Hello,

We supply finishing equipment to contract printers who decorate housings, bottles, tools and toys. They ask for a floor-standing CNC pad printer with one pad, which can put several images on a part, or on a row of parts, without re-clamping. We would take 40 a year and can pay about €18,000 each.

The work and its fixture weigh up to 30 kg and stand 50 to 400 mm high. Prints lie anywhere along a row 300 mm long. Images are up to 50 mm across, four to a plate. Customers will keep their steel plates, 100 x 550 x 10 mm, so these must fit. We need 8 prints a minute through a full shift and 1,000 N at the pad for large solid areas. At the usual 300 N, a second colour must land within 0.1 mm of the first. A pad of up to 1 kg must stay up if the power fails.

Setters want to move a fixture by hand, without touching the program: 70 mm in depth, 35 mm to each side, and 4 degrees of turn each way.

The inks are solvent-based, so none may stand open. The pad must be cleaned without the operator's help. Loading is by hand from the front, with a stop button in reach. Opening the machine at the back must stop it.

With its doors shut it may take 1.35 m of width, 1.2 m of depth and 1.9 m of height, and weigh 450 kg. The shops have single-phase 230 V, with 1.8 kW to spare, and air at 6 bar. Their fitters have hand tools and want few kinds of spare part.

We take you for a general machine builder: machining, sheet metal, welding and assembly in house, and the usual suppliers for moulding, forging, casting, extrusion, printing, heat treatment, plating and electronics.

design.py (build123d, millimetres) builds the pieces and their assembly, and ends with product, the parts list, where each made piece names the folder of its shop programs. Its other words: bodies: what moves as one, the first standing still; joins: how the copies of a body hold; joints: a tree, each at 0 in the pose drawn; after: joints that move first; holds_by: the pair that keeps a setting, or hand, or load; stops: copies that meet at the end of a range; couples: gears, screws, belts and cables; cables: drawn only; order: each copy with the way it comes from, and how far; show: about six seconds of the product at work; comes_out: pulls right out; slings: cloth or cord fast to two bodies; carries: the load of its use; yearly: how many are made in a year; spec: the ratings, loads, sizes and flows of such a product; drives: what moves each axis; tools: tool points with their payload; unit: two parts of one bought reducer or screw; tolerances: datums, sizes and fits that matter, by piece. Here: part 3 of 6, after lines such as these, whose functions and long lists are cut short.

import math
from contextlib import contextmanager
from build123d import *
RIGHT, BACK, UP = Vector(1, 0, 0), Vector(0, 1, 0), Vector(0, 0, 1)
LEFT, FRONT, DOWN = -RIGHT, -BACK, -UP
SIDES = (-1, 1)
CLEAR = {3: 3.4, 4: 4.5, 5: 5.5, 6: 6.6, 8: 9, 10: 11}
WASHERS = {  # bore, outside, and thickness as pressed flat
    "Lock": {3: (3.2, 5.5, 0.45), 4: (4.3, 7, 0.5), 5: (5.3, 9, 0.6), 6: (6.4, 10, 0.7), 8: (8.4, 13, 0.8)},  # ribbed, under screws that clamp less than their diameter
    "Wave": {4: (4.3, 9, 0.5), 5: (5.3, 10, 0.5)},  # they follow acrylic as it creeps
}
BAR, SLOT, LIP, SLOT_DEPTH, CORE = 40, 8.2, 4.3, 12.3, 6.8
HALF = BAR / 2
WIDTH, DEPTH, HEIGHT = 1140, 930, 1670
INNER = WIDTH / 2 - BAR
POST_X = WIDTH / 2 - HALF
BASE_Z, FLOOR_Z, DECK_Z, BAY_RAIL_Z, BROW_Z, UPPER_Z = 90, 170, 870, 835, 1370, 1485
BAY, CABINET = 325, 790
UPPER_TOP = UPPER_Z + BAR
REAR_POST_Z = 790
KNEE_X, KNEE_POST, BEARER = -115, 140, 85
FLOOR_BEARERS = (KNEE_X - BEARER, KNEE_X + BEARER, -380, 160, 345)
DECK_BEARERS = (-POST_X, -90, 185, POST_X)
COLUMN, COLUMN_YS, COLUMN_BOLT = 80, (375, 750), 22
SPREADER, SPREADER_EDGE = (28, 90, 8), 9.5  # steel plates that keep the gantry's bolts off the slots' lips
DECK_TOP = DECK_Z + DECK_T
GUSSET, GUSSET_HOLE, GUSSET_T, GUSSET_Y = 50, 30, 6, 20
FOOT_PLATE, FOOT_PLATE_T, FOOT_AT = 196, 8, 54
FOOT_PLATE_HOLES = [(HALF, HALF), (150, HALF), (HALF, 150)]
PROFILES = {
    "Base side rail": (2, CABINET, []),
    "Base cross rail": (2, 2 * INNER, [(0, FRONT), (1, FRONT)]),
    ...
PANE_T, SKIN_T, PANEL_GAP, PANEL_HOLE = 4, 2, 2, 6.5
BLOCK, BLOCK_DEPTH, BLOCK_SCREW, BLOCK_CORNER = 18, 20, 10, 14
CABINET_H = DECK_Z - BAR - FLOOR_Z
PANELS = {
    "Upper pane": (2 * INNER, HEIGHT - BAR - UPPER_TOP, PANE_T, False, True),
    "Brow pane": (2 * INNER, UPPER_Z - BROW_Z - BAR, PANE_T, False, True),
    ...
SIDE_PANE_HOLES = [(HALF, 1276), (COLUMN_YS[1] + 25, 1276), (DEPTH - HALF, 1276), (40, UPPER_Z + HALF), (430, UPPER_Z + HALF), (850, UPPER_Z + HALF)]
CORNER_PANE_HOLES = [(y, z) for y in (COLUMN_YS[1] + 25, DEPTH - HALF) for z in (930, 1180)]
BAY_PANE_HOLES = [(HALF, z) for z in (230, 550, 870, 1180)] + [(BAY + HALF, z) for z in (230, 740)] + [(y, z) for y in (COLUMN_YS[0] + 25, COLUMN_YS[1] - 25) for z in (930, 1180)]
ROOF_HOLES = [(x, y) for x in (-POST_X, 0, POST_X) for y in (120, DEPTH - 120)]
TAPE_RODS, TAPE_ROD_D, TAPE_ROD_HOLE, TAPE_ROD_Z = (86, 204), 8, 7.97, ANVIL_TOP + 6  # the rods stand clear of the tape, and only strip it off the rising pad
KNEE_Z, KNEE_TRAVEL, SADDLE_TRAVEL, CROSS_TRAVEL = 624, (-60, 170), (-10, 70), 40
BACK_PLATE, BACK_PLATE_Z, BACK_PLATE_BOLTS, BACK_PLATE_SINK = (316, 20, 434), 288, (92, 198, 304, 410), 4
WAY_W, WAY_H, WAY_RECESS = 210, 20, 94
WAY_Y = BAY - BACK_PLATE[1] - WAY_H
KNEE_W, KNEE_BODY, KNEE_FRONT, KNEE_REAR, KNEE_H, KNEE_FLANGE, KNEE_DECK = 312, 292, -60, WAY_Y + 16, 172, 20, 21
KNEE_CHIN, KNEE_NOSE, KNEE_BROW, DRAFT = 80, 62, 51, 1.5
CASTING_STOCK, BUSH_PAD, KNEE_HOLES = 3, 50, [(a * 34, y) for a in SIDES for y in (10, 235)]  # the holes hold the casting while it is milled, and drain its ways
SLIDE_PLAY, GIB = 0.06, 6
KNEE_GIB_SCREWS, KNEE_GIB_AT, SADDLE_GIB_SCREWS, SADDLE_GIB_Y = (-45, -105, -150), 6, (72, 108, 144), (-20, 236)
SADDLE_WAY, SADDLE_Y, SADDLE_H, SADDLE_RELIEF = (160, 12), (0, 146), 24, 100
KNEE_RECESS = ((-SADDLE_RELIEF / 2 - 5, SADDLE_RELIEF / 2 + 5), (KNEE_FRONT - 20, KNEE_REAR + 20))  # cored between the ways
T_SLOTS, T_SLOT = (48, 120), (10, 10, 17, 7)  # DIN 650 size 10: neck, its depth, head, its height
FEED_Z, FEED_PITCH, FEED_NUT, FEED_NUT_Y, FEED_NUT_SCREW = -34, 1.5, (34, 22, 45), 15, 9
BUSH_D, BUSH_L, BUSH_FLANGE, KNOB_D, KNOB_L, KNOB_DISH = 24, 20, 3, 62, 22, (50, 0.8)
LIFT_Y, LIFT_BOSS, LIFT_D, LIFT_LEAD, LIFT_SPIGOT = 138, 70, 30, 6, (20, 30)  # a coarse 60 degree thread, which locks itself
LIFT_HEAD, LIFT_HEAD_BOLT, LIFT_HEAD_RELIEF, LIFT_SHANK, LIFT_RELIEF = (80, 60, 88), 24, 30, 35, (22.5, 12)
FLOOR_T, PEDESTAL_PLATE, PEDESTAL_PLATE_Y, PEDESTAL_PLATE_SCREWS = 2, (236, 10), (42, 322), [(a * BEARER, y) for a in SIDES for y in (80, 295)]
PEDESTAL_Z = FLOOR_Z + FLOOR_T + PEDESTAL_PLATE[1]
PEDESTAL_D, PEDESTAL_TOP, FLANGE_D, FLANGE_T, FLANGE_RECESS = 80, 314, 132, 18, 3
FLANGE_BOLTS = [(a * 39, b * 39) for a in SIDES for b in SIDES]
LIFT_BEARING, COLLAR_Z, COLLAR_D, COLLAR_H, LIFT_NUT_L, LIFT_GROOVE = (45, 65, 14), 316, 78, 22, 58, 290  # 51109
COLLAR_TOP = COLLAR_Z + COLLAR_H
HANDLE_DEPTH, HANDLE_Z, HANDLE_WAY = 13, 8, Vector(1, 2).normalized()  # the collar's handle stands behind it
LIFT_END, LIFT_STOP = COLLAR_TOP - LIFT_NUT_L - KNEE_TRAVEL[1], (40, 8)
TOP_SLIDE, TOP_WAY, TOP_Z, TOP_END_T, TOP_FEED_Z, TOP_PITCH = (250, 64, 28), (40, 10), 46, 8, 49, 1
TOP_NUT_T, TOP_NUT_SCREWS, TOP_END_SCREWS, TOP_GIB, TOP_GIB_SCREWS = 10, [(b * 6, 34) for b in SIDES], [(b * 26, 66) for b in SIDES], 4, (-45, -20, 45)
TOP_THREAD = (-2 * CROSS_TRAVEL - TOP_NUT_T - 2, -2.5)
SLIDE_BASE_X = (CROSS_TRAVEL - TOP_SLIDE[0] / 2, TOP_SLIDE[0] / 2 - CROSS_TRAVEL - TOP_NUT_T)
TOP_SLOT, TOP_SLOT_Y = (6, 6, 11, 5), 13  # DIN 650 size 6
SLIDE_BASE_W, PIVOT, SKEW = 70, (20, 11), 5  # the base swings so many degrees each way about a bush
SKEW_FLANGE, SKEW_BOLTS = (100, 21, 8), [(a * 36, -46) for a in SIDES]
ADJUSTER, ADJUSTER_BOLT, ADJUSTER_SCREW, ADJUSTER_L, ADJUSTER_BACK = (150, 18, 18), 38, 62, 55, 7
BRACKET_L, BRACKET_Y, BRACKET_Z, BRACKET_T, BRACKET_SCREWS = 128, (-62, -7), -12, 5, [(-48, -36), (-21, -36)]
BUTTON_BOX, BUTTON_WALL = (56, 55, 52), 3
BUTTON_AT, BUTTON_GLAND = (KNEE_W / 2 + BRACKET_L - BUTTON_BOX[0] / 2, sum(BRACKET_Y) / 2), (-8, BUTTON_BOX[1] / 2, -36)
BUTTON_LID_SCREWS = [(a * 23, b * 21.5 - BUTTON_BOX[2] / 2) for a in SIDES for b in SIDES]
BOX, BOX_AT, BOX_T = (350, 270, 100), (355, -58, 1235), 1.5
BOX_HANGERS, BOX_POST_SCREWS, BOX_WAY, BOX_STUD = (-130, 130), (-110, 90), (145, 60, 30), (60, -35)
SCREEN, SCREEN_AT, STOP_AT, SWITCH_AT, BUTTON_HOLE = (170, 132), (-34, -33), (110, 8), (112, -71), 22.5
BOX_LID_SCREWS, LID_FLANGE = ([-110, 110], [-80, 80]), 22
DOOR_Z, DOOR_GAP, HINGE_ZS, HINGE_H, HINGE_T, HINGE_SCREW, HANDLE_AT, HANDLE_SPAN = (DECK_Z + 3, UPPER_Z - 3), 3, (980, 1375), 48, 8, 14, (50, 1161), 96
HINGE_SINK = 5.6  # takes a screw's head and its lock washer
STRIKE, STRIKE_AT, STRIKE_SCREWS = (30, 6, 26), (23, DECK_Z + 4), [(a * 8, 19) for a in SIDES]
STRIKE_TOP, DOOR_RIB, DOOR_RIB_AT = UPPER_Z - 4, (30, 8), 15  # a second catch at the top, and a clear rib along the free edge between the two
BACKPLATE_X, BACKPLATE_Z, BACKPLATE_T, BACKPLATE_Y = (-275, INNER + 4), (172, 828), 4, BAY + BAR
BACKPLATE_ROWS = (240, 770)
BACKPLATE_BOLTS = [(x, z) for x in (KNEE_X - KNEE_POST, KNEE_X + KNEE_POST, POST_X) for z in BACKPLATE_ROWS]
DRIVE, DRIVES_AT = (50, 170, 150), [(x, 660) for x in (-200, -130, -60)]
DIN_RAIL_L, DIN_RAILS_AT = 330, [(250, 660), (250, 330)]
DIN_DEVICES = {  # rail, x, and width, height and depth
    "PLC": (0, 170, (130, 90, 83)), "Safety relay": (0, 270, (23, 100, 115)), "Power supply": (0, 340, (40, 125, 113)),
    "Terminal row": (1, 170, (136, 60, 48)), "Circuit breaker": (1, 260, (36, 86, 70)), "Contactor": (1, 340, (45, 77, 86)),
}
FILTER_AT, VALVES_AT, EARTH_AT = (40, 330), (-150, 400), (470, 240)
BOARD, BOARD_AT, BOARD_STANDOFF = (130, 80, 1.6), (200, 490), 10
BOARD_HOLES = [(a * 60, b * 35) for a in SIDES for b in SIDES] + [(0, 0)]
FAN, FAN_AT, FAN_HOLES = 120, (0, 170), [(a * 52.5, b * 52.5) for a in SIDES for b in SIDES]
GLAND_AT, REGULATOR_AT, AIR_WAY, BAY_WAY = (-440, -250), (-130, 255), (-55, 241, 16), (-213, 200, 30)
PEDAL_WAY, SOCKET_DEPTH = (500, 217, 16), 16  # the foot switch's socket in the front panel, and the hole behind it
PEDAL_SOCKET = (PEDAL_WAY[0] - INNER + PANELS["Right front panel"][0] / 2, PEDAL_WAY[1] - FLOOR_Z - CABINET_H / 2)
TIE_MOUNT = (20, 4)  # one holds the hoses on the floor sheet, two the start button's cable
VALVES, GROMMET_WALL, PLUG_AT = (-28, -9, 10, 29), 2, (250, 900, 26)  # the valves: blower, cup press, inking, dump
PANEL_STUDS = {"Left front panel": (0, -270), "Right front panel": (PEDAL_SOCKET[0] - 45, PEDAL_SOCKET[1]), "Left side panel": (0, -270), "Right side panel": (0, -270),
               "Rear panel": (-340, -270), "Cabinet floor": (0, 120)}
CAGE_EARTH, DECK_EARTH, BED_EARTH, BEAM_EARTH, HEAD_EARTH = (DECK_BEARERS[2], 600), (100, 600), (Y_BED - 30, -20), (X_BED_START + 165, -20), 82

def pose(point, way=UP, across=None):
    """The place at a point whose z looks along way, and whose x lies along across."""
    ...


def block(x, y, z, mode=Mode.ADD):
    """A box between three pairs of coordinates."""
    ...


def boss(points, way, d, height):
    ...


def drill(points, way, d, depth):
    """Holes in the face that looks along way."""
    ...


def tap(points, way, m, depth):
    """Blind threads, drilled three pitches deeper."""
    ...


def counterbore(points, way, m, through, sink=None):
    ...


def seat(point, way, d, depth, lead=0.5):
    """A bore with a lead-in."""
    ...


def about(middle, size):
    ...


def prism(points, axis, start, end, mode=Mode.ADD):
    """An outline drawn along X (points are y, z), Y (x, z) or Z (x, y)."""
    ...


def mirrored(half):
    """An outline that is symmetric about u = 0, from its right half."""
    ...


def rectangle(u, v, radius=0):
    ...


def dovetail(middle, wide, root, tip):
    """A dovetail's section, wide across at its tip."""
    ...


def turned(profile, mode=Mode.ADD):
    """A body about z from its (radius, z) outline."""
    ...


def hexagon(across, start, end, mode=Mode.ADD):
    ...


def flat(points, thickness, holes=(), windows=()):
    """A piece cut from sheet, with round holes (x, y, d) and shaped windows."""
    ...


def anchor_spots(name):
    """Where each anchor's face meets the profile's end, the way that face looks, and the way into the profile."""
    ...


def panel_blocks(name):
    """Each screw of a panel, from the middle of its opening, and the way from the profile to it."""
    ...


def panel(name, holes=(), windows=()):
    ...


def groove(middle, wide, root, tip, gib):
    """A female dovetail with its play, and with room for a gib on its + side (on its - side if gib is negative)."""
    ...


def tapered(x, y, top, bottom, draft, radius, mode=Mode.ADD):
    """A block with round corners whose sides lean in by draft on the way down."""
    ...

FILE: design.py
def knee_casting(stock=CASTING_STOCK):
    """As it leaves the sand, top down, with stock on the faces that are machined."""
    half, inside = KNEE_W / 2, KNEE_BODY / 2 - 17
    with BuildPart() as room:
        tapered(about(0, 2 * inside), (KNEE_FRONT + 17, WAY_Y - 19), -KNEE_DECK, -KNEE_H - 10, -DRAFT, 10)
        fillet(room.edges().group_by(Axis.Z)[-1], 5)
    with BuildPart() as casting:
        tapered(about(0, KNEE_BODY), (KNEE_FRONT + 1, KNEE_REAR - 1), -KNEE_FLANGE + 1, -KNEE_H, 1, 3)
        tapered((-half, half + stock), (KNEE_FRONT, KNEE_REAR), 0, -KNEE_FLANGE, 1, 3)
        cove = [(half - 2, 0.3 - KNEE_FLANGE), (KNEE_BODY / 2, -KNEE_FLANGE, 4), (KNEE_BODY / 2 - 0.6, -KNEE_FLANGE - 9)]
        prism(mirrored(cove), "Y", KNEE_FRONT + 5, KNEE_REAR - 5)
        tapered((half - 30, half + stock - 0.5), (KNEE_FRONT + 0.6, BRACKET_Y[1] + 3), -KNEE_FLANGE + 1, -KNEE_BROW, 1, 3)
        tapered((-half - 0.05, half + stock + 0.05), (KNEE_FRONT - 0.05, KNEE_REAR + 0.05), stock, 0, 1, 3)
        tapered(about(0, BUSH_PAD), (KNEE_FRONT - stock - 0.5, KNEE_FRONT + 15), stock, 1 - KNEE_BROW, 1, 3)
        tapered(*KNEE_RECESS, stock, -SADDLE_WAY[1], 5, 3, Mode.SUBTRACT)
        tapered(about(0, WAY_W - 40), (WAY_Y + stock + 3, KNEE_REAR + 20), stock, -KNEE_H, -1, 5, Mode.SUBTRACT)
        prism([(KNEE_FRONT - 10, -KNEE_NOSE + 8), (KNEE_CHIN, -KNEE_H), (KNEE_CHIN, -KNEE_H - 1), (KNEE_FRONT - 10, -KNEE_H - 1)], "X", -half, half, Mode.SUBTRACT)
        add(room.part, mode=Mode.SUBTRACT)
        prism(mirrored([(inside - 6, -KNEE_BROW, 4), (inside - 4, -KNEE_H)]), "Y", KNEE_FRONT - 1, KNEE_FRONT + 30, Mode.SUBTRACT)
        with Locations((0, LIFT_Y, 1 - KNEE_DECK)):
            Cone(LIFT_HEAD_BOLT + 7, LIFT_HEAD_BOLT + 10, LIFT_BOSS + stock + 1 - KNEE_DECK, align=(Align.CENTER, Align.CENTER, Align.MAX))
    return casting.part


def feed_slot():
    return rectangle(about(0, FEED_NUT[0] + 10), [FEED_NUT_Y + a * FEED_NUT[1] / 2 + y for a, y in zip(SIDES, SADDLE_TRAVEL)], 4.5)


def make_knee():
    half, (way, deep) = KNEE_W / 2, SADDLE_WAY
    with BuildPart() as knee:
        add(knee_casting())
        block((-half - 5, half + 5), (KNEE_FRONT - 5, KNEE_REAR + 5), (0, 5), Mode.SUBTRACT)
        block((half, half + 5), (KNEE_FRONT - 5, KNEE_REAR + 5), (-KNEE_H, 0), Mode.SUBTRACT)
        drill([(0, LIFT_Y, -LIFT_BOSS - 5)], DOWN, 72, 5)
        prism(groove(0, way, 0, -deep, GIB), "Y", KNEE_FRONT - 1, KNEE_REAR + 1, Mode.SUBTRACT)
        prism(groove(0, WAY_W, BAY - BACK_PLATE[1], WAY_Y, GIB), "Z", -KNEE_H, 0, Mode.SUBTRACT)
        prism(feed_slot(), "Z", -KNEE_DECK - 1, 0, Mode.SUBTRACT)
        drill([(0, LIFT_Y, -LIFT_BOSS)], DOWN, LIFT_SPIGOT[0], LIFT_SPIGOT[1] + 1)
        counterbore([(0, LIFT_Y, -deep)], UP, 8, LIFT_BOSS, 11)
        tap([(a * LIFT_HEAD_BOLT, LIFT_Y, -LIFT_BOSS) for a in SIDES], DOWN, 6, 14)
        drill([(0, KNEE_FRONT, FEED_Z)], FRONT, BUSH_D, 25)
        block((-half, half), (KNEE_FRONT - 5, KNEE_FRONT), (-KNEE_H, 0), Mode.SUBTRACT)
        drill([(x, y, 0) for x, y in KNEE_HOLES], UP, CLEAR[6], KNEE_DECK + 1)
        rear = [(half, WAY_Y + KNEE_GIB_AT, z) for z in KNEE_GIB_SCREWS]
        drill(rear, RIGHT, 6, half - WAY_W / 2)
        drill(rear, RIGHT, CLEAR[6], 28)
        top = [(half, y, -deep / 2) for y in SADDLE_GIB_SCREWS]
        drill(top, RIGHT, 6, half - way / 2)
        drill(top, RIGHT, CLEAR[6], 54)
        tap([(half, y, z) for y, z in BRACKET_SCREWS], RIGHT, 5, 13)
    return knee.part


def t_slot(middle, top, neck, lip, head, high):
    return [(middle + u, v) for u, v in mirrored([(neck / 2, top), (neck / 2, top - lip), (head / 2, top - lip), (head / 2, top - lip - high)])]


def make_saddle():
    way, deep = SADDLE_WAY
    with BuildPart() as saddle:
        block(about(0, KNEE_W), SADDLE_Y, (0, SADDLE_H))
        prism(dovetail(0, way, 0, -deep), "Y", *SADDLE_Y)
        block(about(0, KNEE_W), SADDLE_Y, (-deep, 0.5 - deep), Mode.SUBTRACT)
        block(about(0, SADDLE_RELIEF), SADDLE_Y, (-deep, 0), Mode.SUBTRACT)
        for y in T_SLOTS:
            prism(t_slot(y, SADDLE_H, *T_SLOT), "X", *about(0, KNEE_W), Mode.SUBTRACT)
        counterbore([(a * FEED_NUT_SCREW, FEED_NUT_Y, SADDLE_H) for a in SIDES], UP, 5, SADDLE_H, 9)
        drill([(x, T_SLOTS[1] + y, SADDLE_H) for x, y in SKEW_BOLTS], UP, 6, SADDLE_H)
    return saddle.part


def make_feed_nut():
    wide, long, high = FEED_NUT
    with BuildPart() as nut:
        block(about(0, wide), about(0, long), (-high, 0))
        drill([(0, -long / 2, FEED_Z)], FRONT, 12, long)
        tap([(a * FEED_NUT_SCREW, 0, 0) for a in SIDES], UP, 5, 12)
    return nut.part


def make_feed_bush():
    """The pad on the knee lies at z = 0; z runs inward."""
    r = BUSH_D / 2 - 0.02
    with BuildPart() as bush:
        turned([(6, -BUSH_FLANGE), (16, -BUSH_FLANGE), (16, 0), (r, 0), (r, BUSH_L - 1), (r - 0.5, BUSH_L), (6, BUSH_L)])
    return bush.part


def feed_screw_thread():
    return BUSH_L + 8, FEED_NUT_Y + FEED_NUT[1] / 2 + SADDLE_TRAVEL[1] - KNEE_FRONT


def make_feed_screw():
    (start, end), tail = feed_screw_thread(), -BUSH_FLANGE - 16
    with BuildPart() as screw:
        turned([(0, tail), (5.47, tail), (5.97, tail + 0.5), (5.97, BUSH_L), (10, BUSH_L), (10, BUSH_L + 4), (4.8, BUSH_L + 4), (4.8, start), (6, start), (6, end - 1), (5, end), (0, end)])
        block((5, 7), about(0, 12), (tail, tail + 12), Mode.SUBTRACT)
    return screw.part


def make_feed_knob():
    """Its back lies at z = 0."""
    r = KNOB_D / 2
    with BuildPart() as knob:
        turned([(6, 0), (r - 1, 0), (r, 1), (r, KNOB_L - 3), (r - 3, KNOB_L), (0, KNOB_L), (0, 17), (6, 17)])
        drill([(0, 0, KNOB_L)], UP, *KNOB_DISH)
        drill([(r, 0, 10)], RIGHT, 6, r)
        drill([(r, 0, 10)], RIGHT, CLEAR[6], 10)
    return knob.part


def make_slide_base():
    """Origin on the saddle's rear slot, level with the knee's top. Two thumb screws swing it about its bush; two screws in front of the slide, in slots, lock it."""
    (way, deep), (long, wide, thick) = TOP_WAY, SKEW_FLANGE
    with BuildPart() as base:
        block(SLIDE_BASE_X, about(0, SLIDE_BASE_W), (SADDLE_H, TOP_Z))
        front = -SLIDE_BASE_W / 2
        prism(mirrored([(long / 2 + 10, front + 1), (long / 2 + 10, front), (long / 2, front, 7), (long / 2, front - wide, 6)]), "Z", SADDLE_H, SADDLE_H + thick)
        prism(dovetail(0, way, TOP_Z, TOP_Z + deep), "X", *SLIDE_BASE_X)
        block(SLIDE_BASE_X, about(0, way), (TOP_Z + deep - 0.5, TOP_Z + deep), Mode.SUBTRACT)
        block(SLIDE_BASE_X, about(0, 16), (TOP_FEED_Z - 5, TOP_Z + deep), Mode.SUBTRACT)
        seat((0, 0, SADDLE_H), DOWN, PIVOT[0], PIVOT[1] + 6)
        with BuildSketch(Plane.XY.offset(SADDLE_H)):
            for x, y in SKEW_BOLTS:
                with Locations((x, y)):
                    SlotCenterToCenter(2 * math.hypot(x, y) * math.sin(math.radians(SKEW)), CLEAR[6] + 0.4, rotation=math.degrees(math.atan2(x, -y)))
        extrude(amount=thick, mode=Mode.SUBTRACT)
        tap([(SLIDE_BASE_X[1], y, z) for y, z in TOP_NUT_SCREWS], RIGHT, 4, 9)
    return base.part


def make_pivot_bush():
    r, high = PIVOT[0] / 2 - 0.02, PIVOT[1]
    with BuildPart() as bush:
        turned([(CLEAR[8] / 2, 0), (r, 0), (r, high - 1), (r - 1, high), (CLEAR[8] / 2, high)])
    return bush.part


def make_top_nut():
    with BuildPart() as nut:
        block((0, TOP_NUT_T), (-12, 12), (SADDLE_H + 2, TOP_Z + TOP_WAY[1] - 0.5))
        drill([(0, 0, TOP_FEED_Z)], LEFT, 8, TOP_NUT_T)
        counterbore([(TOP_NUT_T, y, z) for y, z in TOP_NUT_SCREWS], RIGHT, 4, TOP_NUT_T, 5)
    return nut.part


def make_top_slide():
    length, wide, high = TOP_SLIDE
    way, deep = TOP_WAY
    with BuildPart() as slide:
        block(about(0, length), about(0, wide), (TOP_Z, TOP_Z + high))
        prism(groove(0, way, TOP_Z, TOP_Z + deep, -TOP_GIB), "X", *about(0, length), Mode.SUBTRACT)
        for side in SIDES:
            prism(t_slot(side * TOP_SLOT_Y, TOP_Z + high, *TOP_SLOT), "X", *about(0, length), Mode.SUBTRACT)
            tap([(side * length / 2, y, z) for y, z in TOP_END_SCREWS], RIGHT * side, 4, 10)
        drill([(x, -wide / 2, TOP_Z + deep / 2) for x in TOP_GIB_SCREWS], FRONT, 4, 14)
    return slide.part


def make_top_end():
    """Its inner face lies at x = 0. It carries the feed screw, and ends the travel; its notches let T-nuts into the slots."""
    with BuildPart() as end:
        top, (_, lip, head, high) = TOP_Z + TOP_SLIDE[2], TOP_SLOT
        near, far, floor = TOP_SLOT_Y - head / 2 - 0.5, TOP_SLOT_Y + head / 2 + 0.5, top - lip - high - 2.5
        prism(mirrored([(TOP_SLIDE[1] / 2, TOP_Z - 8), (TOP_SLIDE[1] / 2, top), (far, top), (far, floor, 3), (near, floor, 3), (near, top)]), "X", 0, TOP_END_T)
        drill([(0, 0, TOP_FEED_Z)], LEFT, 8, TOP_END_T)
        drill([(0, 0, TOP_FEED_Z)], LEFT, 12.5, 3)
        counterbore([(TOP_END_T, y, z) for y, z in TOP_END_SCREWS], RIGHT, 4, TOP_END_T)
    return end.part


def make_top_screw():
    """The end plate's inner face lies at z = 0."""
    tip, start = TOP_THREAD
    with BuildPart() as screw:
        turned([(0, tip), (3.3, tip), (4, tip + 0.7), (4, start), (3.2, start), (3.2, 0), (6, 0), (6, 3), (3.97, 3), (3.97, 23.5), (3.47, 24), (0, 24)])
        block((3.2, 5), about(0, 10), (13, 24), Mode.SUBTRACT)
    return screw.part


def make_top_knob():
    with BuildPart() as knob:
        turned([(4, 0), (8.5, 0), (8.5, 22), (9, 24), (9, 64.5), (7.5, 66), (0, 66), (0, 17), (4, 17)])
        drill([(8.5, 0, 10)], RIGHT, 4, 8.5)
    return knob.part


def make_adjuster_bar():
    length, wide, high = ADJUSTER
    with BuildPart() as bar:
        block(about(0, length), about(0, wide), (0, high))
        drill([(a * ADJUSTER_BOLT, 0, high) for a in SIDES], UP, CLEAR[8], high)
        drill([(a * ADJUSTER_SCREW, -wide / 2, high / 2) for a in SIDES], FRONT, 6, wide)
    return bar.part


def make_t_nut():
    """DIN 508, M8 for a 10 slot, 12 high: the underside of the slot's lips at z = 0."""
    with BuildPart() as nut:
        prism(mirrored([(4.8, 6), (4.8, 0), (7.5, 0), (7.5, -6)]), "X", -7.5, 7.5)
        drill([(0, 0, 6)], UP, 8, 12)
    return nut.part


def lift_thread():
    """From the screw's lower end to its relief groove."""
    top = KNEE_Z - LIFT_BOSS
    return LIFT_END - top, COLLAR_TOP - KNEE_TRAVEL[0] - top - LIFT_RELIEF[1]


def make_lift_screw():
    """The face of the knee's boss lies at z = 0; the plain shank's end is the lower stop."""
    (end, start), (relief, wide), spigot = lift_thread(), LIFT_RELIEF, LIFT_SPIGOT[0] / 2 - 0.02
    with BuildPart() as screw:
        turned([(0, LIFT_SPIGOT[1]), (spigot - 1, LIFT_SPIGOT[1]), (spigot, LIFT_SPIGOT[1] - 1), (spigot, -LIFT_HEAD[2]), (LIFT_SHANK / 2, -LIFT_HEAD[2]), (LIFT_SHANK / 2, start + wide),
                (relief / 2, start + wide), (relief / 2, start), (LIFT_D / 2, start), (LIFT_D / 2, end + 2), (LIFT_D / 2 - 2, end), (0, end)])
        tap([(0, 0, LIFT_SPIGOT[1])], UP, 8, 20)
        tap([(0, 0, end)], DOWN, 8, 20)
    return screw.part


def make_lift_head():
    """Bolted under the knee's boss, whose face lies at z = 0."""
    wide, deep, high = LIFT_HEAD
    with BuildPart() as housing:
        prism(rectangle(about(0, wide), about(0, deep), 6), "Z", -high, 0)
        drill([(0, 0, 0)], UP, LIFT_SPIGOT[0] + 0.5, high)
        counterbore([(a * LIFT_HEAD_BOLT, 0, 0) for a in SIDES], UP, 6, high, LIFT_HEAD_RELIEF)  # relieved, so that the drill needn't go so deep
    return housing.part


def make_lift_stop():
    with BuildPart() as stop:
        turned(rectangle((CLEAR[8] / 2, LIFT_STOP[0] / 2), (0, LIFT_STOP[1])))
    return stop.part


def make_lift_nut():
    """Its top lies at z = 0; a set screw in the pedestal runs in the groove."""
    r, groove_z = LIFT_BEARING[0] / 2 - 0.01, LIFT_GROOVE - COLLAR_TOP
    with BuildPart() as nut:
        turned([(LIFT_D / 2, 0), (29, 0), (29, -8), (r, -8), (r, groove_z + 3.1), (r - 3, groove_z + 3.1), (r - 3, groove_z - 3.1), (r, groove_z - 3.1), (r, -LIFT_NUT_L), (LIFT_D / 2, -LIFT_NUT_L)])
    return nut.part


def make_lift_collar():
    """Turned by its handle."""
    r = COLLAR_D / 2
    with BuildPart() as collar:
        turned([(LIFT_BEARING[0] / 2 + 0.02, 0), (r - 1, 0), (r, 1), (r, COLLAR_H - 3), (r - 3, COLLAR_H), (29.2, COLLAR_H), (29.2, COLLAR_H - 8), (LIFT_BEARING[0] / 2 + 0.02, COLLAR_H - 8)])
        with Locations(Plane(HANDLE_WAY * r + UP * HANDLE_Z, z_dir=HANDLE_WAY)):
            Cylinder(TAPE_ROD_HOLE / 2, HANDLE_DEPTH, align=(Align.CENTER, Align.CENTER, Align.MAX), mode=Mode.SUBTRACT)
        drill([(0, r, HANDLE_Z)], BACK, 6, r)
    return collar.part


def make_pedestal_tube():
    foot = PEDESTAL_Z + FLANGE_T - FLANGE_RECESS
    high, r, bore = PEDESTAL_TOP - foot, PEDESTAL_D / 2, LIFT_BEARING[0] / 2 + 0.05
    floor = COLLAR_Z - LIFT_BEARING[2] - foot
    with BuildPart() as tube:
        turned([(bore, 0), (r, 0), (r, high - 1), (r - 1, high), (LIFT_BEARING[1] / 2, high), (LIFT_BEARING[1] / 2, floor), (bore, floor)])
        drill([(0, r, LIFT_GROOVE - foot)], BACK, 6, r)
    return tube.part


def make_pedestal_flange():
    r, recess = FLANGE_D / 2, PEDESTAL_D / 2 + 0.1
    with BuildPart() as flange:
        turned([(23, 0), (r, 0), (r, FLANGE_T - 2), (r - 2, FLANGE_T), (recess, FLANGE_T), (recess, FLANGE_T - FLANGE_RECESS), (23, FLANGE_T - FLANGE_RECESS)])
        counterbore([(x, y, FLANGE_T) for x, y in FLANGE_BOLTS], UP, 6, FLANGE_T, 7)
    return flange.part

def make_pedestal_plate():
    holes = [(*at, CLEAR[6]) for at in PEDESTAL_PLATE_SCREWS] + [(x, LIFT_Y + y, 6) for x, y in FLANGE_BOLTS] + [(0, LIFT_Y, 46)]
    return flat(rectangle(about(0, PEDESTAL_PLATE[0]), PEDESTAL_PLATE_Y, 5), PEDESTAL_PLATE[1], holes)


def make_floor_sheet():
    holes = [(KNEE_X + x, y, 8) for x, y in PEDESTAL_PLATE_SCREWS] + [(KNEE_X, LIFT_Y, 50)]
    return flat(rectangle(about(0, 2 * INNER + 12), (BAR + 0.5, BAY - 0.5), 2), FLOOR_T, holes)


def make_button_bracket():
    """The knee's side lies at x = 0."""
    t = BRACKET_T
    with BuildPart() as bracket:
        prism([(0, -KNEE_BROW), (t, -KNEE_BROW), (t, BRACKET_Z - t, t), (BRACKET_L, BRACKET_Z - t), (BRACKET_L, BRACKET_Z), (0, BRACKET_Z, 2 * t)], "Y", *BRACKET_Y)
        drill([(t, y, z) for y, z in BRACKET_SCREWS], RIGHT, CLEAR[5], t)
        drill([(BUTTON_AT[0] - KNEE_W / 2, BUTTON_AT[1], BRACKET_Z)], UP, BUTTON_HOLE, t)
    return bracket.part


def make_button_box():
    """Open to the left; its top lies at z = 0."""
    (wide, deep, high), t = BUTTON_BOX, BUTTON_WALL
    with BuildPart() as box:
        prism(rectangle(about(0, deep), (-high, 0), 3), "X", t - wide / 2, wide / 2)
        block((-wide, wide / 2 - t), about(0, deep - 2 * t), (t - high, -t), Mode.SUBTRACT)
        posts = [(t - wide / 2, y, z) for y, z in BUTTON_LID_SCREWS]
        boss(posts, RIGHT, 7.5, wide - 2 * t)
        drill(posts, LEFT, 3, 10)
        drill([(0, 0, 0)], UP, BUTTON_HOLE, t)
        drill([BUTTON_GLAND], BACK, 12, t)
    return box.part


def make_button_lid():
    (wide, deep, high), t = BUTTON_BOX, BUTTON_WALL
    with BuildPart() as lid:
        prism(rectangle(about(0, deep), (-high, 0), 3), "X", -wide / 2, t - wide / 2)
        drill([(-wide / 2, y, z) for y, z in BUTTON_LID_SCREWS], LEFT, CLEAR[3], t)
    return lid.part


def make_button_gland():
    with BuildPart() as gland:
        hexagon(15, 0, 3.5)
        turned([(0, -8), (6, -8), (6, 5.5), (8.3, 5.5), (8.3, 16), (6, 22), (0, 22)])
        drill([(0, 0, 22)], UP, 5, 30)
    return gland.part


def make_push_button(head, high, neck=0):
    """For a 22 hole: the panel's face at z = 0."""
    with BuildPart() as button:
        stem = [(head / 2, neck), (14, neck), (14, 0)] if neck else [(head / 2, 0)]
        turned([(0, high), (head / 2, high, 4)] + stem + [(11, 0), (11, -16), (10, -16), (10, -40), (0, -40)])
    return button.part


# ---------------------------------------------------------------- operator box: x to the right, y up, z out of its front

def box_lid_screws():
    """Through the box's bottom and left side, with the way each faces."""
    wide, high, deep = BOX
    return [((x, -high / 2, 12 - deep), FRONT) for x in BOX_LID_SCREWS[0]] + [((-wide / 2, y, 12 - deep), LEFT) for y in BOX_LID_SCREWS[1]]


def flange(way, reach, span, deep, t):
    """One wall of a tray whose floor's outside lies at z = 0, bent down at reach."""
    section = [(reach - 2 * t, 0), (reach, 0, 2 * t - 0.001), (reach, -deep), (reach - t, -deep), (reach - t, -t, t - 0.001), (reach - 2 * t, -t)]
    sign = way.X + way.Y
    prism([(sign * p[0], *p[1:]) for p in section], "Y" if way.X else "X", *span)


def make_operator_box():
    (wide, high, deep), t = BOX, BOX_T
    with BuildPart() as box:
        block(about(0, wide - 4 * t), about(0, high - 4 * t), (-t, 0))
        for side in SIDES:
            flange(RIGHT * side, wide / 2, about(0, high - 4 * t), deep, t)
            flange(BACK * side, high / 2, about(0, wide - 4 * t), deep, t)
        prism(rectangle(about(SCREEN_AT[0], SCREEN[0] - 13), about(SCREEN_AT[1], SCREEN[1] - 13), 1), "Z", -t, 0, Mode.SUBTRACT)
        drill([(*at, 0) for at in (STOP_AT, SWITCH_AT)], UP, BUTTON_HOLE, t)
        drill([(x, high / 2, BOX_AT[1] - HALF) for x in BOX_HANGERS], BACK, CLEAR[6], t)
        drill([(wide / 2, y, BOX_AT[1] - HALF) for y in BOX_POST_SCREWS], RIGHT, CLEAR[6], t)
        drill([(BOX_STUD[0], high / 2, BOX_STUD[1])], BACK, 4, t)
        for point, way in box_lid_screws():
            drill([point], way, CLEAR[3], t)
    return box.part


def make_box_lid():
    """Closes the back; its outside lies at z = 0, and it is fitted turned over about y."""
    (wide, high, _), t = BOX, BOX_T
    x, y = wide / 2 - t, high / 2 - t
    with BuildPart() as lid:
        block((0.5 - x, x - 2 * t), (2 * t - y, y - 0.5), (-t, 0))
        flange(RIGHT, x, (2 * t - y, y - 0.5), LID_FLANGE, t)
        flange(FRONT, y, (0.5 - x, x - 2 * t), LID_FLANGE, t)
        drill([(u, -y, -12) for u in BOX_LID_SCREWS[0]], FRONT, 4.2, t)
        drill([(x, v, -12) for v in BOX_LID_SCREWS[1]], RIGHT, 4.2, t)
        drill([(0, 0, 0)], UP, 4, t)
        drill([(-BOX_WAY[0], -BOX_WAY[1], 0)], UP, BOX_WAY[2], t)
    return lid.part


def make_clinch_nut():
    with BuildPart() as nut:
        turned([(1.5, -0.9), (2.1, -0.9), (2.1, 0), (3.15, 0), (3.15, 1.5), (1.5, 1.5)])
    return nut.part


def make_touch_panel():
    with BuildPart() as panel:
        prism(rectangle(about(0, SCREEN[0]), about(0, SCREEN[1]), 3), "Z", 0, 6)
        block(about(0, SCREEN[0] - 14), about(0, SCREEN[1] - 14), (-45, 0))
        block(about(0, 118), about(2, 89), (4, 6), Mode.SUBTRACT)
    return panel.part


def make_touch_glass():
    with BuildPart() as glass:
        block(about(0, 118), about(2, 89), (4, 5))
    return glass.part


def make_switch_plate():
    with BuildPart() as plate:
        prism(rectangle(about(0, 66), about(0, 66), 4), "Z", 0, 12)
        turned([(0, 0), (11, 0), (11, -16), (10, -16), (10, -55), (0, -55)])
    return plate.part


def make_switch_knob():
    with BuildPart() as knob:
        turned([(0, 12), (30, 12), (30, 24, 3), (0, 24)])
        prism(rectangle(about(0, 12), about(0, 54), 5), "Z", 24, 38)
    return knob.part


# ---------------------------------------------------------------- rear doors: x from the hinge toward the middle, z through the pane

def door_holes():
    return [(HALF, z + a * HINGE_SCREW) for z in HINGE_ZS for a in SIDES] + [(INNER - HANDLE_AT[0], HANDLE_AT[1] + a * HANDLE_SPAN / 2) for a in SIDES]


def make_door():
    strike = [(INNER - STRIKE_AT[0] + x, level, CLEAR[4]) for x, z in STRIKE_SCREWS for level in (STRIKE_AT[1] + z, STRIKE_TOP - z)]
    return flat(rectangle((DOOR_GAP, INNER - DOOR_GAP), DOOR_Z, 3), PANE_T, [(*at, CLEAR[5]) for at in door_holes()] + strike)


def make_door_rib():
    """Cemented on edge to the pane's inner face, which lies at x = 0."""
    return flat(rectangle((0, DOOR_RIB[0]), (STRIKE_AT[1] + STRIKE[2] + 2, STRIKE_TOP - STRIKE[2] - 2), 1), DOOR_RIB[1])


def hinge_leaf(fixed):
    """The pin lies along y at x = 0, one leaf's thickness above the mounting face."""
    with BuildPart() as leaf:
        prism(rectangle((0, 32), about(0, HINGE_H), 0), "Z", 0, HINGE_T)
        boss([(0, -HINGE_H / 2, HINGE_T)], BACK, 12, HINGE_H)
        for start, length in ([(-8.1, 16.2)] if fixed else [(-HINGE_H / 2, 16), (8, 16)]):
            drill([(0, start, HINGE_T)], FRONT, 12.4, length)
        if fixed:
            boss([(0, -9, HINGE_T)], BACK, 5, 18)
            counterbore([(HALF, a * HINGE_SCREW, HINGE_T) for a in SIDES], UP, 5, HINGE_T, HINGE_SINK)
        else:
            drill([(0, -9, HINGE_T)], FRONT, 5.1, 18)
            drill([(HALF, a * HINGE_SCREW, 0) for a in SIDES], DOWN, 5, HINGE_T)
    return leaf.part


def make_handle():
    with BuildPart() as handle:
        prism(mirrored([(HANDLE_SPAN / 2 + 6, 0), (HANDLE_SPAN / 2 + 6, 38, 14)]), "X", -6, 6)
        prism(mirrored([(HANDLE_SPAN / 2 - 6, 0), (HANDLE_SPAN / 2 - 6, 28, 6)]), "X", -6, 6, Mode.SUBTRACT)
        drill([(0, a * HANDLE_SPAN / 2, 0) for a in SIDES], DOWN, 5, 10)
    return handle.part


def make_door_catch():
    with BuildPart() as catch:
        block((-45, 45), (-12, HALF - PANE_T - STRIKE[1]), (0, 18))
        counterbore([(a * 30, 0, 18) for a in SIDES], UP, 5, 18, 14)
    return catch.part


def make_door_strike():
    """The pane's inner face lies at y = 0."""
    wide, thick, high = STRIKE
    with BuildPart() as strike:
        block(about(0, wide), (-thick, 0), (0, high))
        drill([(x, 0, z) for x, z in STRIKE_SCREWS], BACK, 4, thick)
    return strike.part


# ---------------------------------------------------------------- cabinet

def vents(middle, wide, rows):
    return [rectangle(about(middle[0], wide), about(middle[1] + (k - (rows - 1) / 2) * 9, 5), 2) for k in range(rows)]


def make_left_front_panel():
    return panel("Left front panel")


def make_right_front_panel():
    return panel("Right front panel", [(*PEDAL_SOCKET, 20.5)])


def make_left_side_panel():
    return panel("Left side panel", [(REGULATOR_AT[0] + a * 17, REGULATOR_AT[1], CLEAR[4]) for a in SIDES] + [AIR_WAY])


def make_right_side_panel():
    return panel("Right side panel", [(FAN_AT[0] + x, FAN_AT[1] + y, CLEAR[4]) for x, y in FAN_HOLES], vents(FAN_AT, 88, 11))


def make_cabinet_floor():
    return panel("Cabinet floor")


def make_rear_panel():
    return panel("Rear panel", [(*GLAND_AT, 20.5)], [slot for x in (250, 360) for slot in vents((x, -200), 88, 11)])


def backplate_threads():
    """M4 for the devices, M3 for the board."""
    fours = [(x, z + b * (DRIVE[1] / 2 + 7)) for x, z in DRIVES_AT for b in SIDES] + [(x + a * (DIN_RAIL_L / 2 - 10), z) for x, z in DIN_RAILS_AT for a in SIDES]
    fours += [(FILTER_AT[0], FILTER_AT[1] + b * 50) for b in SIDES] + [(VALVES_AT[0] + a * 48, VALVES_AT[1]) for a in SIDES] + [EARTH_AT]
    return [(*at, 4) for at in fours] + [(BOARD_AT[0] + x, BOARD_AT[1] + y, 3) for x, y in BOARD_HOLES]


def make_backplate():
    corners, edge, tip = rectangle(BACKPLATE_X, BACKPLATE_Z, 4), BACKPLATE_X[1], POST_X + 9
    ears = [corner for z in BACKPLATE_ROWS for corner in ((edge, z - 25, 2), (tip, z - 25, 4), (tip, z + 25, 4), (edge, z + 25, 2))]
    return flat(corners[:2] + ears + corners[2:], BACKPLATE_T, [(*at, CLEAR[6]) for at in BACKPLATE_BOLTS] + backplate_threads() + [BAY_WAY, PEDAL_WAY])


def make_servo_drive():
    wide, high, deep = DRIVE
    with BuildPart() as drive:
        block(about(0, wide), about(0, high), (0, deep))
        block(about(0, wide), about(0, high + 28), (0, 3))
        drill([(0, b * (high / 2 + 7), 3) for b in SIDES], UP, CLEAR[4], 3)
        with Locations(*((wide / 2 - 4, 0, z) for z in range(14, 100, 9))):
            Box(8, high, 5, mode=Mode.SUBTRACT)
        for y, long in ((55, 36), (5, 30), (-50, 44)):
            block((-12, 2), about(y, long), (deep, deep + 14))
    return drive.part


def make_din_rail():
    with BuildPart() as rail:
        prism(mirrored([(13.5, 0), (13.5, 6.5), (17.5, 6.5), (17.5, 7.5), (12.5, 7.5), (12.5, 1)]), "X", *about(0, DIN_RAIL_L))
        drill([(a * (DIN_RAIL_L / 2 - 10), 0, 1) for a in SIDES], UP, CLEAR[4], 1)
    return rail.part


def make_din_device(name):
    """Clips on a 35 rail, with its rows of terminals above and below its nose."""
    wide, high, deep = DIN_DEVICES[name][2]
    with BuildPart() as device:
        prism(mirrored([(high / 2, 3), (high / 2, deep - 14), (high / 2 - 16, deep - 14), (high / 2 - 16, deep)]), "X", *about(0, wide))
        block(about(0, wide), about(0, 35), (0, 7.5), Mode.SUBTRACT)
        ways = int(wide // 8)
        drill([((k - (ways - 1) / 2) * 8, b * (high / 2 - 8), deep - 14) for k in range(ways) for b in SIDES], UP, 4.5, 4)
    return device.part


def make_mains_filter():
    with BuildPart() as part:
        block(about(0, 54), about(0, 84), (0, 40))
        block(about(0, 20), about(0, 114), (0, 2))
        drill([(0, b * 50, 2) for b in SIDES], UP, CLEAR[4], 2)
    return part.part


def make_valve_manifold():
    with BuildPart() as manifold:
        block(about(0, 110), about(0, 60), (0, 24))
        for x in VALVES:
            block(about(x, 16), (-45, 40), (24, 52))
            for side in SIDES:
                drill([(x, side * 30, 12)], BACK * side, 6, 12)
        boss([(VALVES[1], 15, 52)], UP, 14, 14)
        drill([(55, 18, 12)], RIGHT, 8, 14)
        counterbore([(a * 48, 0, 24) for a in SIDES], UP, 4, 24, 20)
    return manifold.part


def make_fan():
    with BuildPart() as fan:
        prism(rectangle(about(0, FAN), about(0, FAN), 6), "Z", -25, 0)
        turned(rectangle((22, 57), (-25, 0)), Mode.SUBTRACT)
        with Locations((0, 0, -12)), PolarLocations(38, 7):
            Box(40, 24, 1.5, rotation=(35, 0, 0))
        drill([(x, y, 0) for x, y in FAN_HOLES], UP, 4, 12)
    return fan.part


def make_regulator():
    """Filter-regulator, G1/4, on its wall bracket: the wall at z = 0, y up."""
    with BuildPart() as unit:
        block((-24, 24), (-14, 14), (0, 14))
        prism(rectangle((-22, 22), (14, 58), 4), "Y", -45, 18)
        boss([(0, 18, 36)], BACK, 28, 6)
        boss([(0, -14, 58)], UP, 42, 16)
        boss([(22, -14, 36)], RIGHT, 16, 14)
        boss([(-22, -14, 36)], LEFT, 16, 14)
        drill([(36, -14, 36)], RIGHT, 8, 12)
        drill([(-36, -14, 36)], LEFT, 11.5, 12)
        drill([(a * 17, 0, 0) for a in SIDES], DOWN, 4, 10)
    return unit.part


def make_regulator_knob():
    with BuildPart() as knob:
        turned([(0, 24), (20, 24), (19, 70, 4), (0, 70)])
    return knob.part


def make_regulator_bowl():
    with BuildPart() as bowl:
        turned([(0, -45), (20, -45), (18, -126, 5), (5, -126), (5, -142), (0, -142)])
    return bowl.part


def make_gland():
    with BuildPart() as gland:
        hexagon(24, 0, 5)
        turned([(0, -10), (10, -10), (10, 5), (11.5, 5), (11.5, 20), (8, 26), (0, 26)])
        drill([(0, 0, 26)], UP, 10, 36)
    return gland.part


def make_tie_mount():
    wide, high = TIE_MOUNT
    with BuildPart() as mount:
        prism(rectangle(about(0, wide), about(0, wide), 2), "Z", 0, 1.5)
        block(about(0, wide / 2), about(0, wide / 2), (0, high))
        block(about(0, 4), about(0, wide / 2), (1.5, high - 1), Mode.SUBTRACT)
    return mount.part


def make_pedal_socket():
    with BuildPart() as socket:
        turned([(0, -SOCKET_DEPTH), (8, -SOCKET_DEPTH), (8, -10), (10, -10), (10, 0), (13, 0), (13, 2), (10, 2), (10, 8), (8, 8), (8, -2), (0, -2)])
        boss([(a * 3.5, 0, -2) for a in SIDES], UP, 2.5, 7)
    return socket.part


def make_grommet(hole, sheet, collar=2):
    r = hole / 2
    with BuildPart() as grommet:
        turned([(r - GROMMET_WALL, -sheet - 3), (r - 0.5, -sheet - 3), (r + 0.8, -sheet), (r, -sheet), (r, 0), (r + 2.5, 0), (r + 2.5, collar), (r - GROMMET_WALL, collar)])
    return grommet.part


def make_standoff():
    with BuildPart() as standoff:
        hexagon(5.5, 0, BOARD_STANDOFF)
        boss([(0, 0, 0)], DOWN, 3, 5)
        drill([(0, 0, BOARD_STANDOFF)], UP, 3, 7)
    return standoff.part


def make_mains_plug():
    """IEC 60309, 16 A: live, neutral and the thicker earth pin stand in a shroud."""
    with BuildPart() as plug:
        turned([(0, 0), (9, 0), (12, 22), (PLUG_AT[2], 45, 8), (PLUG_AT[2], 85), (21.75, 85), (21.75, 122), (19, 122), (19, 85), (0, 85)])
        boss([(a * 7.6, 4.4, 85) for a in SIDES], UP, 5, 36)
        boss([(0, -8.75, 85)], UP, 7, 36)
    return plug.part


def make_earth_stud():
    with BuildPart() as stud:
        turned([(0, 0), (2, 0), (2, 7.5), (1.5, 8), (0, 8)])
    return stud.part


def make_earth_lug():
    return flat([(-4.5, -4.5, 4), (4.5, -4.5, 4), (4.5, 4), (2.5, 7), (2.5, 16), (-2.5, 16), (-2.5, 7), (-4.5, 4)], 1, [(0, 0, 4.3)])


def make_interface_board():
    return flat(rectangle(about(0, BOARD[0]), about(0, BOARD[1]), 2), BOARD[2], [(*at, 3.2) for at in BOARD_HOLES])


# ---------------------------------------------------------------- putting it together

places, bodies, joins = {}, {"frame": []}, []
benches = [[]]  # the steps of the assembly, and of each group that is being built aside


class Fitter:
    """Sets copies on one body, in coordinates of its own, and notes each step."""

    def __init__(self, body, at=Location()):
        self.body, self.at = body, at

    def on(self, body=None, at=Location()):
        return Fitter(body or self.body, self.at * at)

    def point(self, *p):
        return [round(v, 3) for v in (self.at * Location(Vector(*p))).position]

    def way(self, v):
        return [round(b - a, 3) for a, b in zip(self.point(0, 0, 0), self.point(Vector(v)))]

    def copy(self, piece, place=(0, 0, 0)):
        places.setdefault(piece, []).append(self.at * (place if isinstance(place, Location) else Location(Vector(place))))
        name = f"{piece}-{len(places[piece])}"
        bodies.setdefault(self.body, []).append(name)
        return name

    def step(self, copies, way=None, travel=60, **more):
        benches[-1].append({"put": list(copies), **({"from": self.way(way), "travel": travel} if way else {}), **more})

    def put(self, piece, place=(0, 0, 0), way=None, travel=60, **more):
        name = self.copy(piece, place)
        self.step([name], way, travel, **more)
        return name

    def several(self, piece, spots, way=None, travel=60):
        names = [self.copy(piece, place) for place in spots]
        self.step(names, way, travel)
        return names

    def screws(self, size, points, way, kind="Cap", then=None, washer=None, **more):
        """Where they can't come straight from outside, then is the way on. A washer goes on first, by the same way."""
        m, length = map(int, size[1:].split("x"))
        layers = [(f"{washer} washer M{m}", 0)] if washer else []
        for piece, lift in layers + [(f"{kind} screw {size}", WASHERS[washer][m][2] if washer else 0)]:
            names = [self.copy(piece, pose(Vector(p) + way * lift, way)) for p in points]
            if then:
                self.step(names, path=[self.way(way * (length + 3)), self.way(then)], **more)
            else:
                self.step(names, way, length + 3, **more)
        return names

    def turn_in(self, piece, point, way, along):
        """A hammer nut or panel block goes into the slot and is given a quarter turn."""
        return self.put(piece, pose(point, way, along), way, 12, turn={"at": self.point(point), "axis": self.way(way), "angle": 90})

    def slot_nuts(self, m, points, way, along):
        return [self.turn_in(f"Slot nut M{m}", p, way, along) for p in points]

    @contextmanager
    def group(self, name, way=None, travel=60, **more):
        benches.append([])
        yield
        name, steps = f"{name} {sum(map(len, places.values()))}", benches.pop()
        benches[-1].append({"group": name, "steps": steps})
        self.step([f"@{name}"], way, travel, **more)


frame = Fitter("frame")
members = []  # each profile's copy, with the corners of its box


def member_at(point):
    return next(name for name, lo, hi in members if all(a < v < b for a, v, b in zip(lo, point, hi)))


def member(piece, start, along, face=None, way=UP, travel=60):
    """A profile from start; its first anchor looks toward face. It slides in with its anchors in place."""
    cells, length, anchors = PROFILES[piece]
    fitter = frame.on(at=pose(start, along, along.cross(face) if face else None))
    corners = list(zip(fitter.point(-cells * HALF, -HALF, 0), fitter.point(cells * HALF, HALF, length)))
    if not anchors:
        name = fitter.copy(piece)
        frame.step([name], way, travel)
    else:
        with frame.group(piece, way, travel):
            name = fitter.put(piece)
            for point, outward, inward in anchor_spots(piece):
                anchor = fitter.put("Anchor", pose(point, inward, inward.cross(outward)), outward, 20)
                joins.append([anchor, name, "clamp"])
                anchored.append((anchor, fitter.point(point - outward * 8 - inward * 6)))
    members.append((name, [min(c) for c in corners], [max(c) for c in corners]))
    return name


anchored = []


def cap(point, way, cells=1):
    name = frame.put("End cap" if cells == 1 else "Long end cap", pose(point, way, UP if cells == 2 else None), way, 15)
    joins.append([name, member_at(Vector(point) - way), "press"])


def grommet(fitter, sheet, hole, thickness, point, way):
    joins.append([fitter.put(f"Grommet {hole}x{round(10 * thickness)}", pose(point, way), way, 15), sheet, "snap"])


earths = {}  # where each earth wire leaves its lug


def earth_lug(name, at):
    """The toothed washer bites through the coat."""
    at.put("Toothed washer", way=UP, travel=12)
    at.put("Earth lug", (0, 0, 0.5), UP, 12)
    earths[name] = [at.point(0, 14, 1.5), at.point(0, 28, 6), at.point(0, 36, 16)]


def earth_screw(name, fitter, place, size):
    earth_lug(name, fitter.on(at=place))
    fitter.on(at=place).screws(size, [(0, 0, 1.5)], UP, "Button", washer="Lock")


def earth_stud(name, fitter, sheet, place, thickness):
    """A stud is pressed through the sheet from outside; place lies on the inner face."""
    at = fitter.on(at=place)
    joins.append([at.put("Earth stud", (0, 0, -thickness), DOWN, 12), sheet, "press"])
    earth_lug(name, at)
    at.put("Nut M4", (0, 0, 1.5), UP, 12)


def panel_on_blocks(piece, middle, outward, across, fittings=None):
    """A panel in the opening about middle, which lies in the plane of the slots."""
    fitter = frame.on(at=pose(middle, outward, across))
    thickness = PANELS[piece][2]
    for (u, v), (du, dv) in panel_blocks(piece):
        foot, inward = Vector(u, v) - Vector(du, dv) * BLOCK_SCREW, Vector(du, dv)
        name = fitter.turn_in("Panel block", foot, inward, inward.cross(UP))
        joins.append([name, member_at(fitter.point(foot - inward)), "clamp"])
    sheet = fitter.on(at=Location((0, 0, BLOCK_DEPTH / 2)))
    if piece in PANEL_STUDS:
        with sheet.group(piece, UP, 60):
            inner = pose((*PANEL_STUDS[piece], thickness)) if outward == UP else pose((*PANEL_STUDS[piece], 0), DOWN, LEFT)
            earth_stud(piece, sheet, sheet.put(piece), inner, thickness)
            if fittings:
                fittings(sheet)
    else:
        sheet.put(piece, way=UP, travel=30)
    fitter.screws("M5x12", [(u, v, BLOCK_DEPTH / 2 + thickness) for (u, v), _ in panel_blocks(piece)], UP, "Button", then=UP * 30)


def fit_base():
    mid_z = (BASE_Z + FLOOR_Z) / 2
    for y, face in ((HALF, FRONT), (BAY + HALF, BACK), (CABINET - HALF, BACK)):
        member("Base cross rail", (-INNER, y, mid_z), RIGHT, face, UP, 100)
    for x in FLOOR_BEARERS:
        outward = RIGHT * math.copysign(1, x - KNEE_X)
        member("Short rail", (x, BAR, FLOOR_Z - HALF), BACK, outward, outward, 800)
    for side in SIDES:
        member("Knee post", (KNEE_X + side * KNEE_POST, BAY + HALF, FLOOR_Z), UP, RIGHT * side, RIGHT * side, 800)
    for side in SIDES:
        member("Base side rail", (side * POST_X, 0, mid_z), BACK, RIGHT, FRONT, 820)
    for side in SIDES:
        for y, inward in ((0, BACK), (CABINET, FRONT)):
            corner, outward = Vector(side * WIDTH / 2, y, BASE_Z), RIGHT * side
            at = lambda u, v, z=0: corner - outward * u + inward * v + UP * z
            for u, v in FOOT_PLATE_HOLES:
                frame.slot_nuts(6, [at(u, v)], DOWN, RIGHT if u > BAR else BACK)
            frame.put("Foot plate", pose(at(0, 0, -FOOT_PLATE_T), UP, -outward if inward.cross(outward).Z > 0 else inward), DOWN, 20)
            frame.screws("M6x16", [at(u, v, -FOOT_PLATE_T) for u, v in FOOT_PLATE_HOLES], DOWN)
            with frame.group("Foot", DOWN, 40):
                foot = at(FOOT_AT, FOOT_AT, -BASE_Z)
                frame.step([frame.copy("Foot stem", foot), frame.copy("Foot pad", foot)])
                frame.put("Nut M16", foot + UP * (BASE_Z - FOOT_PLATE_T - 14.8), UP, 60)
            frame.put("Nut M16", foot + UP * BASE_Z, UP, 90)
    panel_on_blocks("Cabinet floor", (0, (BAY + CABINET) / 2, FLOOR_Z - HALF), UP, RIGHT)
    for side in SIDES:
        member("Cabinet post", (side * POST_X, BAY + HALF, FLOOR_Z), UP, FRONT, FRONT, 400)


def fit_deck_frame():
    def pedal_socket(panel):
        panel.put("Pedal socket", (*PEDAL_SOCKET, SKIN_T), UP, 20)
        panel.put("Gland nut", pose((*PEDAL_SOCKET, 0), DOWN), DOWN, 20)

    for side in SIDES:
        member("Cabinet post", (side * POST_X, CABINET - HALF, FLOOR_Z), UP, BACK, BACK, 80)
        member("Front post", (side * POST_X, HALF, FLOOR_Z), UP, FRONT, FRONT, 80)
    member("Short rail", (-POST_X, BAR, BAY_RAIL_Z), BACK, DOWN, UP, 700)
    for y in (BAY + HALF, CABINET - HALF):
        member("Deck cross rail", (-WIDTH / 2, y, DECK_Z - HALF), RIGHT, FRONT, RIGHT, 1200)
    for x in sorted(DECK_BEARERS, key=abs):
        outward = RIGHT * math.copysign(1, x)
        member("Deck bearer", (x, BAY + BAR, DECK_Z - HALF), BACK, -outward, outward, 650 - abs(x))
    frame.slot_nuts(4, [(*CAGE_EARTH, DECK_Z - BAR)], DOWN, BACK)
    earth_screw("cage", frame, pose((*CAGE_EARTH, DECK_Z - BAR), DOWN), "M4x10")
    for side in SIDES:
        member("Rear stub", (side * POST_X, CABINET, DECK_Z - HALF), BACK, LEFT * side, RIGHT * side, 80)
        member("Rear post", (side * POST_X, DEPTH - HALF, REAR_POST_Z), UP, BACK, UP, 120)
    member("Cross rail", (-INNER, DEPTH - HALF, DECK_Z - HALF), RIGHT, DOWN, DOWN, 120)
    member("Cross rail", (-INNER, HALF, BROW_Z + HALF), RIGHT, DOWN, UP, 150)
    for side in SIDES:
        cap((side * POST_X, 0, FLOOR_Z - BAR), FRONT, 2)
        cap((side * POST_X, CABINET, FLOOR_Z - BAR), BACK, 2)
        cap((side * POST_X, DEPTH - HALF, REAR_POST_Z), DOWN)
        for y in (BAY + HALF, CABINET - HALF):
            cap((side * WIDTH / 2, y, DECK_Z - HALF), RIGHT * side)
    for side, piece in zip(SIDES, ("Left front panel", "Right front panel")):
        panel_on_blocks(piece, (side * (INNER - PANELS[piece][0] / 2), BAY + HALF, FLOOR_Z + CABINET_H / 2), FRONT, RIGHT, pedal_socket if side > 0 else None)
        corner = Vector(side * INNER, HALF, FLOOR_Z)
        frame.slot_nuts(6, [corner + LEFT * side * GUSSET_HOLE], UP, RIGHT)
        frame.slot_nuts(6, [corner + UP * GUSSET_HOLE], LEFT * side, UP)
        gusset(corner, LEFT * side, "M6x16")


def gusset(corner, outward, lower_screw):
    frame.put("Gusset", pose(corner, UP, outward), UP, 60)
    frame.screws(lower_screw, [corner + outward * GUSSET_HOLE + UP * GUSSET_T], UP, then=(outward + UP) * 40)
    frame.screws("M6x16", [corner + UP * GUSSET_HOLE + outward * GUSSET_T], outward, then=(outward + UP) * 40)


def spreader_at(side, y, z):
    return pose((side * POST_X, y, z), UP, RIGHT * side)


def fit_upper_frame():
    for side in SIDES:
        for y in COLUMN_YS:
            frame.put("Column", (side * POST_X, y, DECK_TOP), UP, 60)
            gusset(Vector(side * INNER, y + GUSSET_Y, DECK_TOP), LEFT * side, "M6x12")
    fit_ducts()
    for side in SIDES:
        member("Upper side rail", (side * POST_X, 0, UPPER_Z + HALF), BACK, UP, FRONT, 960)
        frame.put("Spreader", spreader_at(side, COLUMN_YS[0], UPPER_TOP), UP, 20)
        frame.screws("M8x65", [(side * POST_X, COLUMN_YS[0] + a * COLUMN_BOLT, UPPER_TOP + SPREADER[2]) for a in SIDES], UP)
    for y, outward in ((HALF, FRONT), (DEPTH - HALF, BACK)):
        member("Cross rail", (-INNER, y, UPPER_Z + HALF), RIGHT, outward, outward, 80)


def fit_roof():
    for side in SIDES:
        for y, outward in ((HALF, FRONT), (DEPTH - HALF, BACK)):
            member("Top post", (side * POST_X, y, UPPER_TOP), UP, outward, outward, 80)
            cap((side * POST_X, y + outward.Y * HALF, UPPER_Z + HALF), outward)
        member("Roof rail", (side * POST_X, BAR, HEIGHT - HALF), BACK, UP, UP, 60)
    with frame.group("Roof frame", UP, 60):
        for y in (HALF, DEPTH - HALF):
            member("Cross rail", (-INNER, y, HEIGHT - HALF), RIGHT, UP, UP, 60)
        member("Roof rail", (0, BAR, HEIGHT - HALF), BACK, RIGHT, RIGHT, 600)
    for side in SIDES:
        for y in (HALF, DEPTH - HALF):
            cap((side * POST_X, y, HEIGHT), UP)
    joins.extend([anchor, member_at(point), "clamp"] for anchor, point in anchored)
    frame.slot_nuts(5, [(x, y, HEIGHT) for x, y in ROOF_HOLES], UP, BACK)
    frame.put("Roof pane", (0, 0, HEIGHT), UP, 20)
    frame.screws("M5x12", [(x, y, HEIGHT + PANE_T) for x, y in ROOF_HOLES], UP, "Button", washer="Wave")


def fit_panes():
    upper = (UPPER_TOP + HEIGHT - BAR) / 2
    panel_on_blocks("Upper pane", (0, HALF, upper), FRONT, RIGHT)
    panel_on_blocks("Upper pane", (0, DEPTH - HALF, upper), BACK, LEFT)
    panel_on_blocks("Brow pane", (0, HALF, (BROW_Z + BAR + UPPER_Z) / 2), FRONT, RIGHT)
    for side in SIDES:
        outward, x = RIGHT * side, side * WIDTH / 2
        panel_on_blocks("Upper side pane", (side * POST_X, DEPTH / 2, upper), outward, BACK * side)
        for piece, holes in (("Side pane", SIDE_PANE_HOLES), ("Corner pane", CORNER_PANE_HOLES), ("Bay pane", BAY_PANE_HOLES)):
            for y, z in holes:
                if z > UPPER_Z or y in (HALF, BAY + HALF, DEPTH - HALF):
                    frame.slot_nuts(5, [(x, y, z)], outward, BACK if z > UPPER_Z else UP)
            frame.put(piece, pose((x - PANE_T * (side < 0), 0, 0), RIGHT, BACK), outward, 20)
            frame.screws("M5x12", [(x + side * PANE_T, y, z) for y, z in holes], outward, "Button", washer="Wave")


def bearing(kind, fixed, turning, place, way, travel=30):
    rings = [fixed.copy(f"{kind} outer ring", place), turning.copy(f"{kind} inner ring", place)]
    fixed.step(rings, way, travel)
    return rings


def servo(piece, fixed, turning, place, way, travel=50):
    motor = [fixed.copy(piece, place), turning.copy("Servo shaft" if piece == "Servo motor" else f"{piece} shaft", place)]
    fixed.step(motor, way, travel)
    return motor


def limit_switch(fitter, face, way, out):
    """It is screwed in to its gap, and locked by a nut."""
    fitter.put("Limit switch", pose(face, -way), way, 30)
    fitter.put("Switch nut", pose(Vector(face) + way * out, way), way, 35)
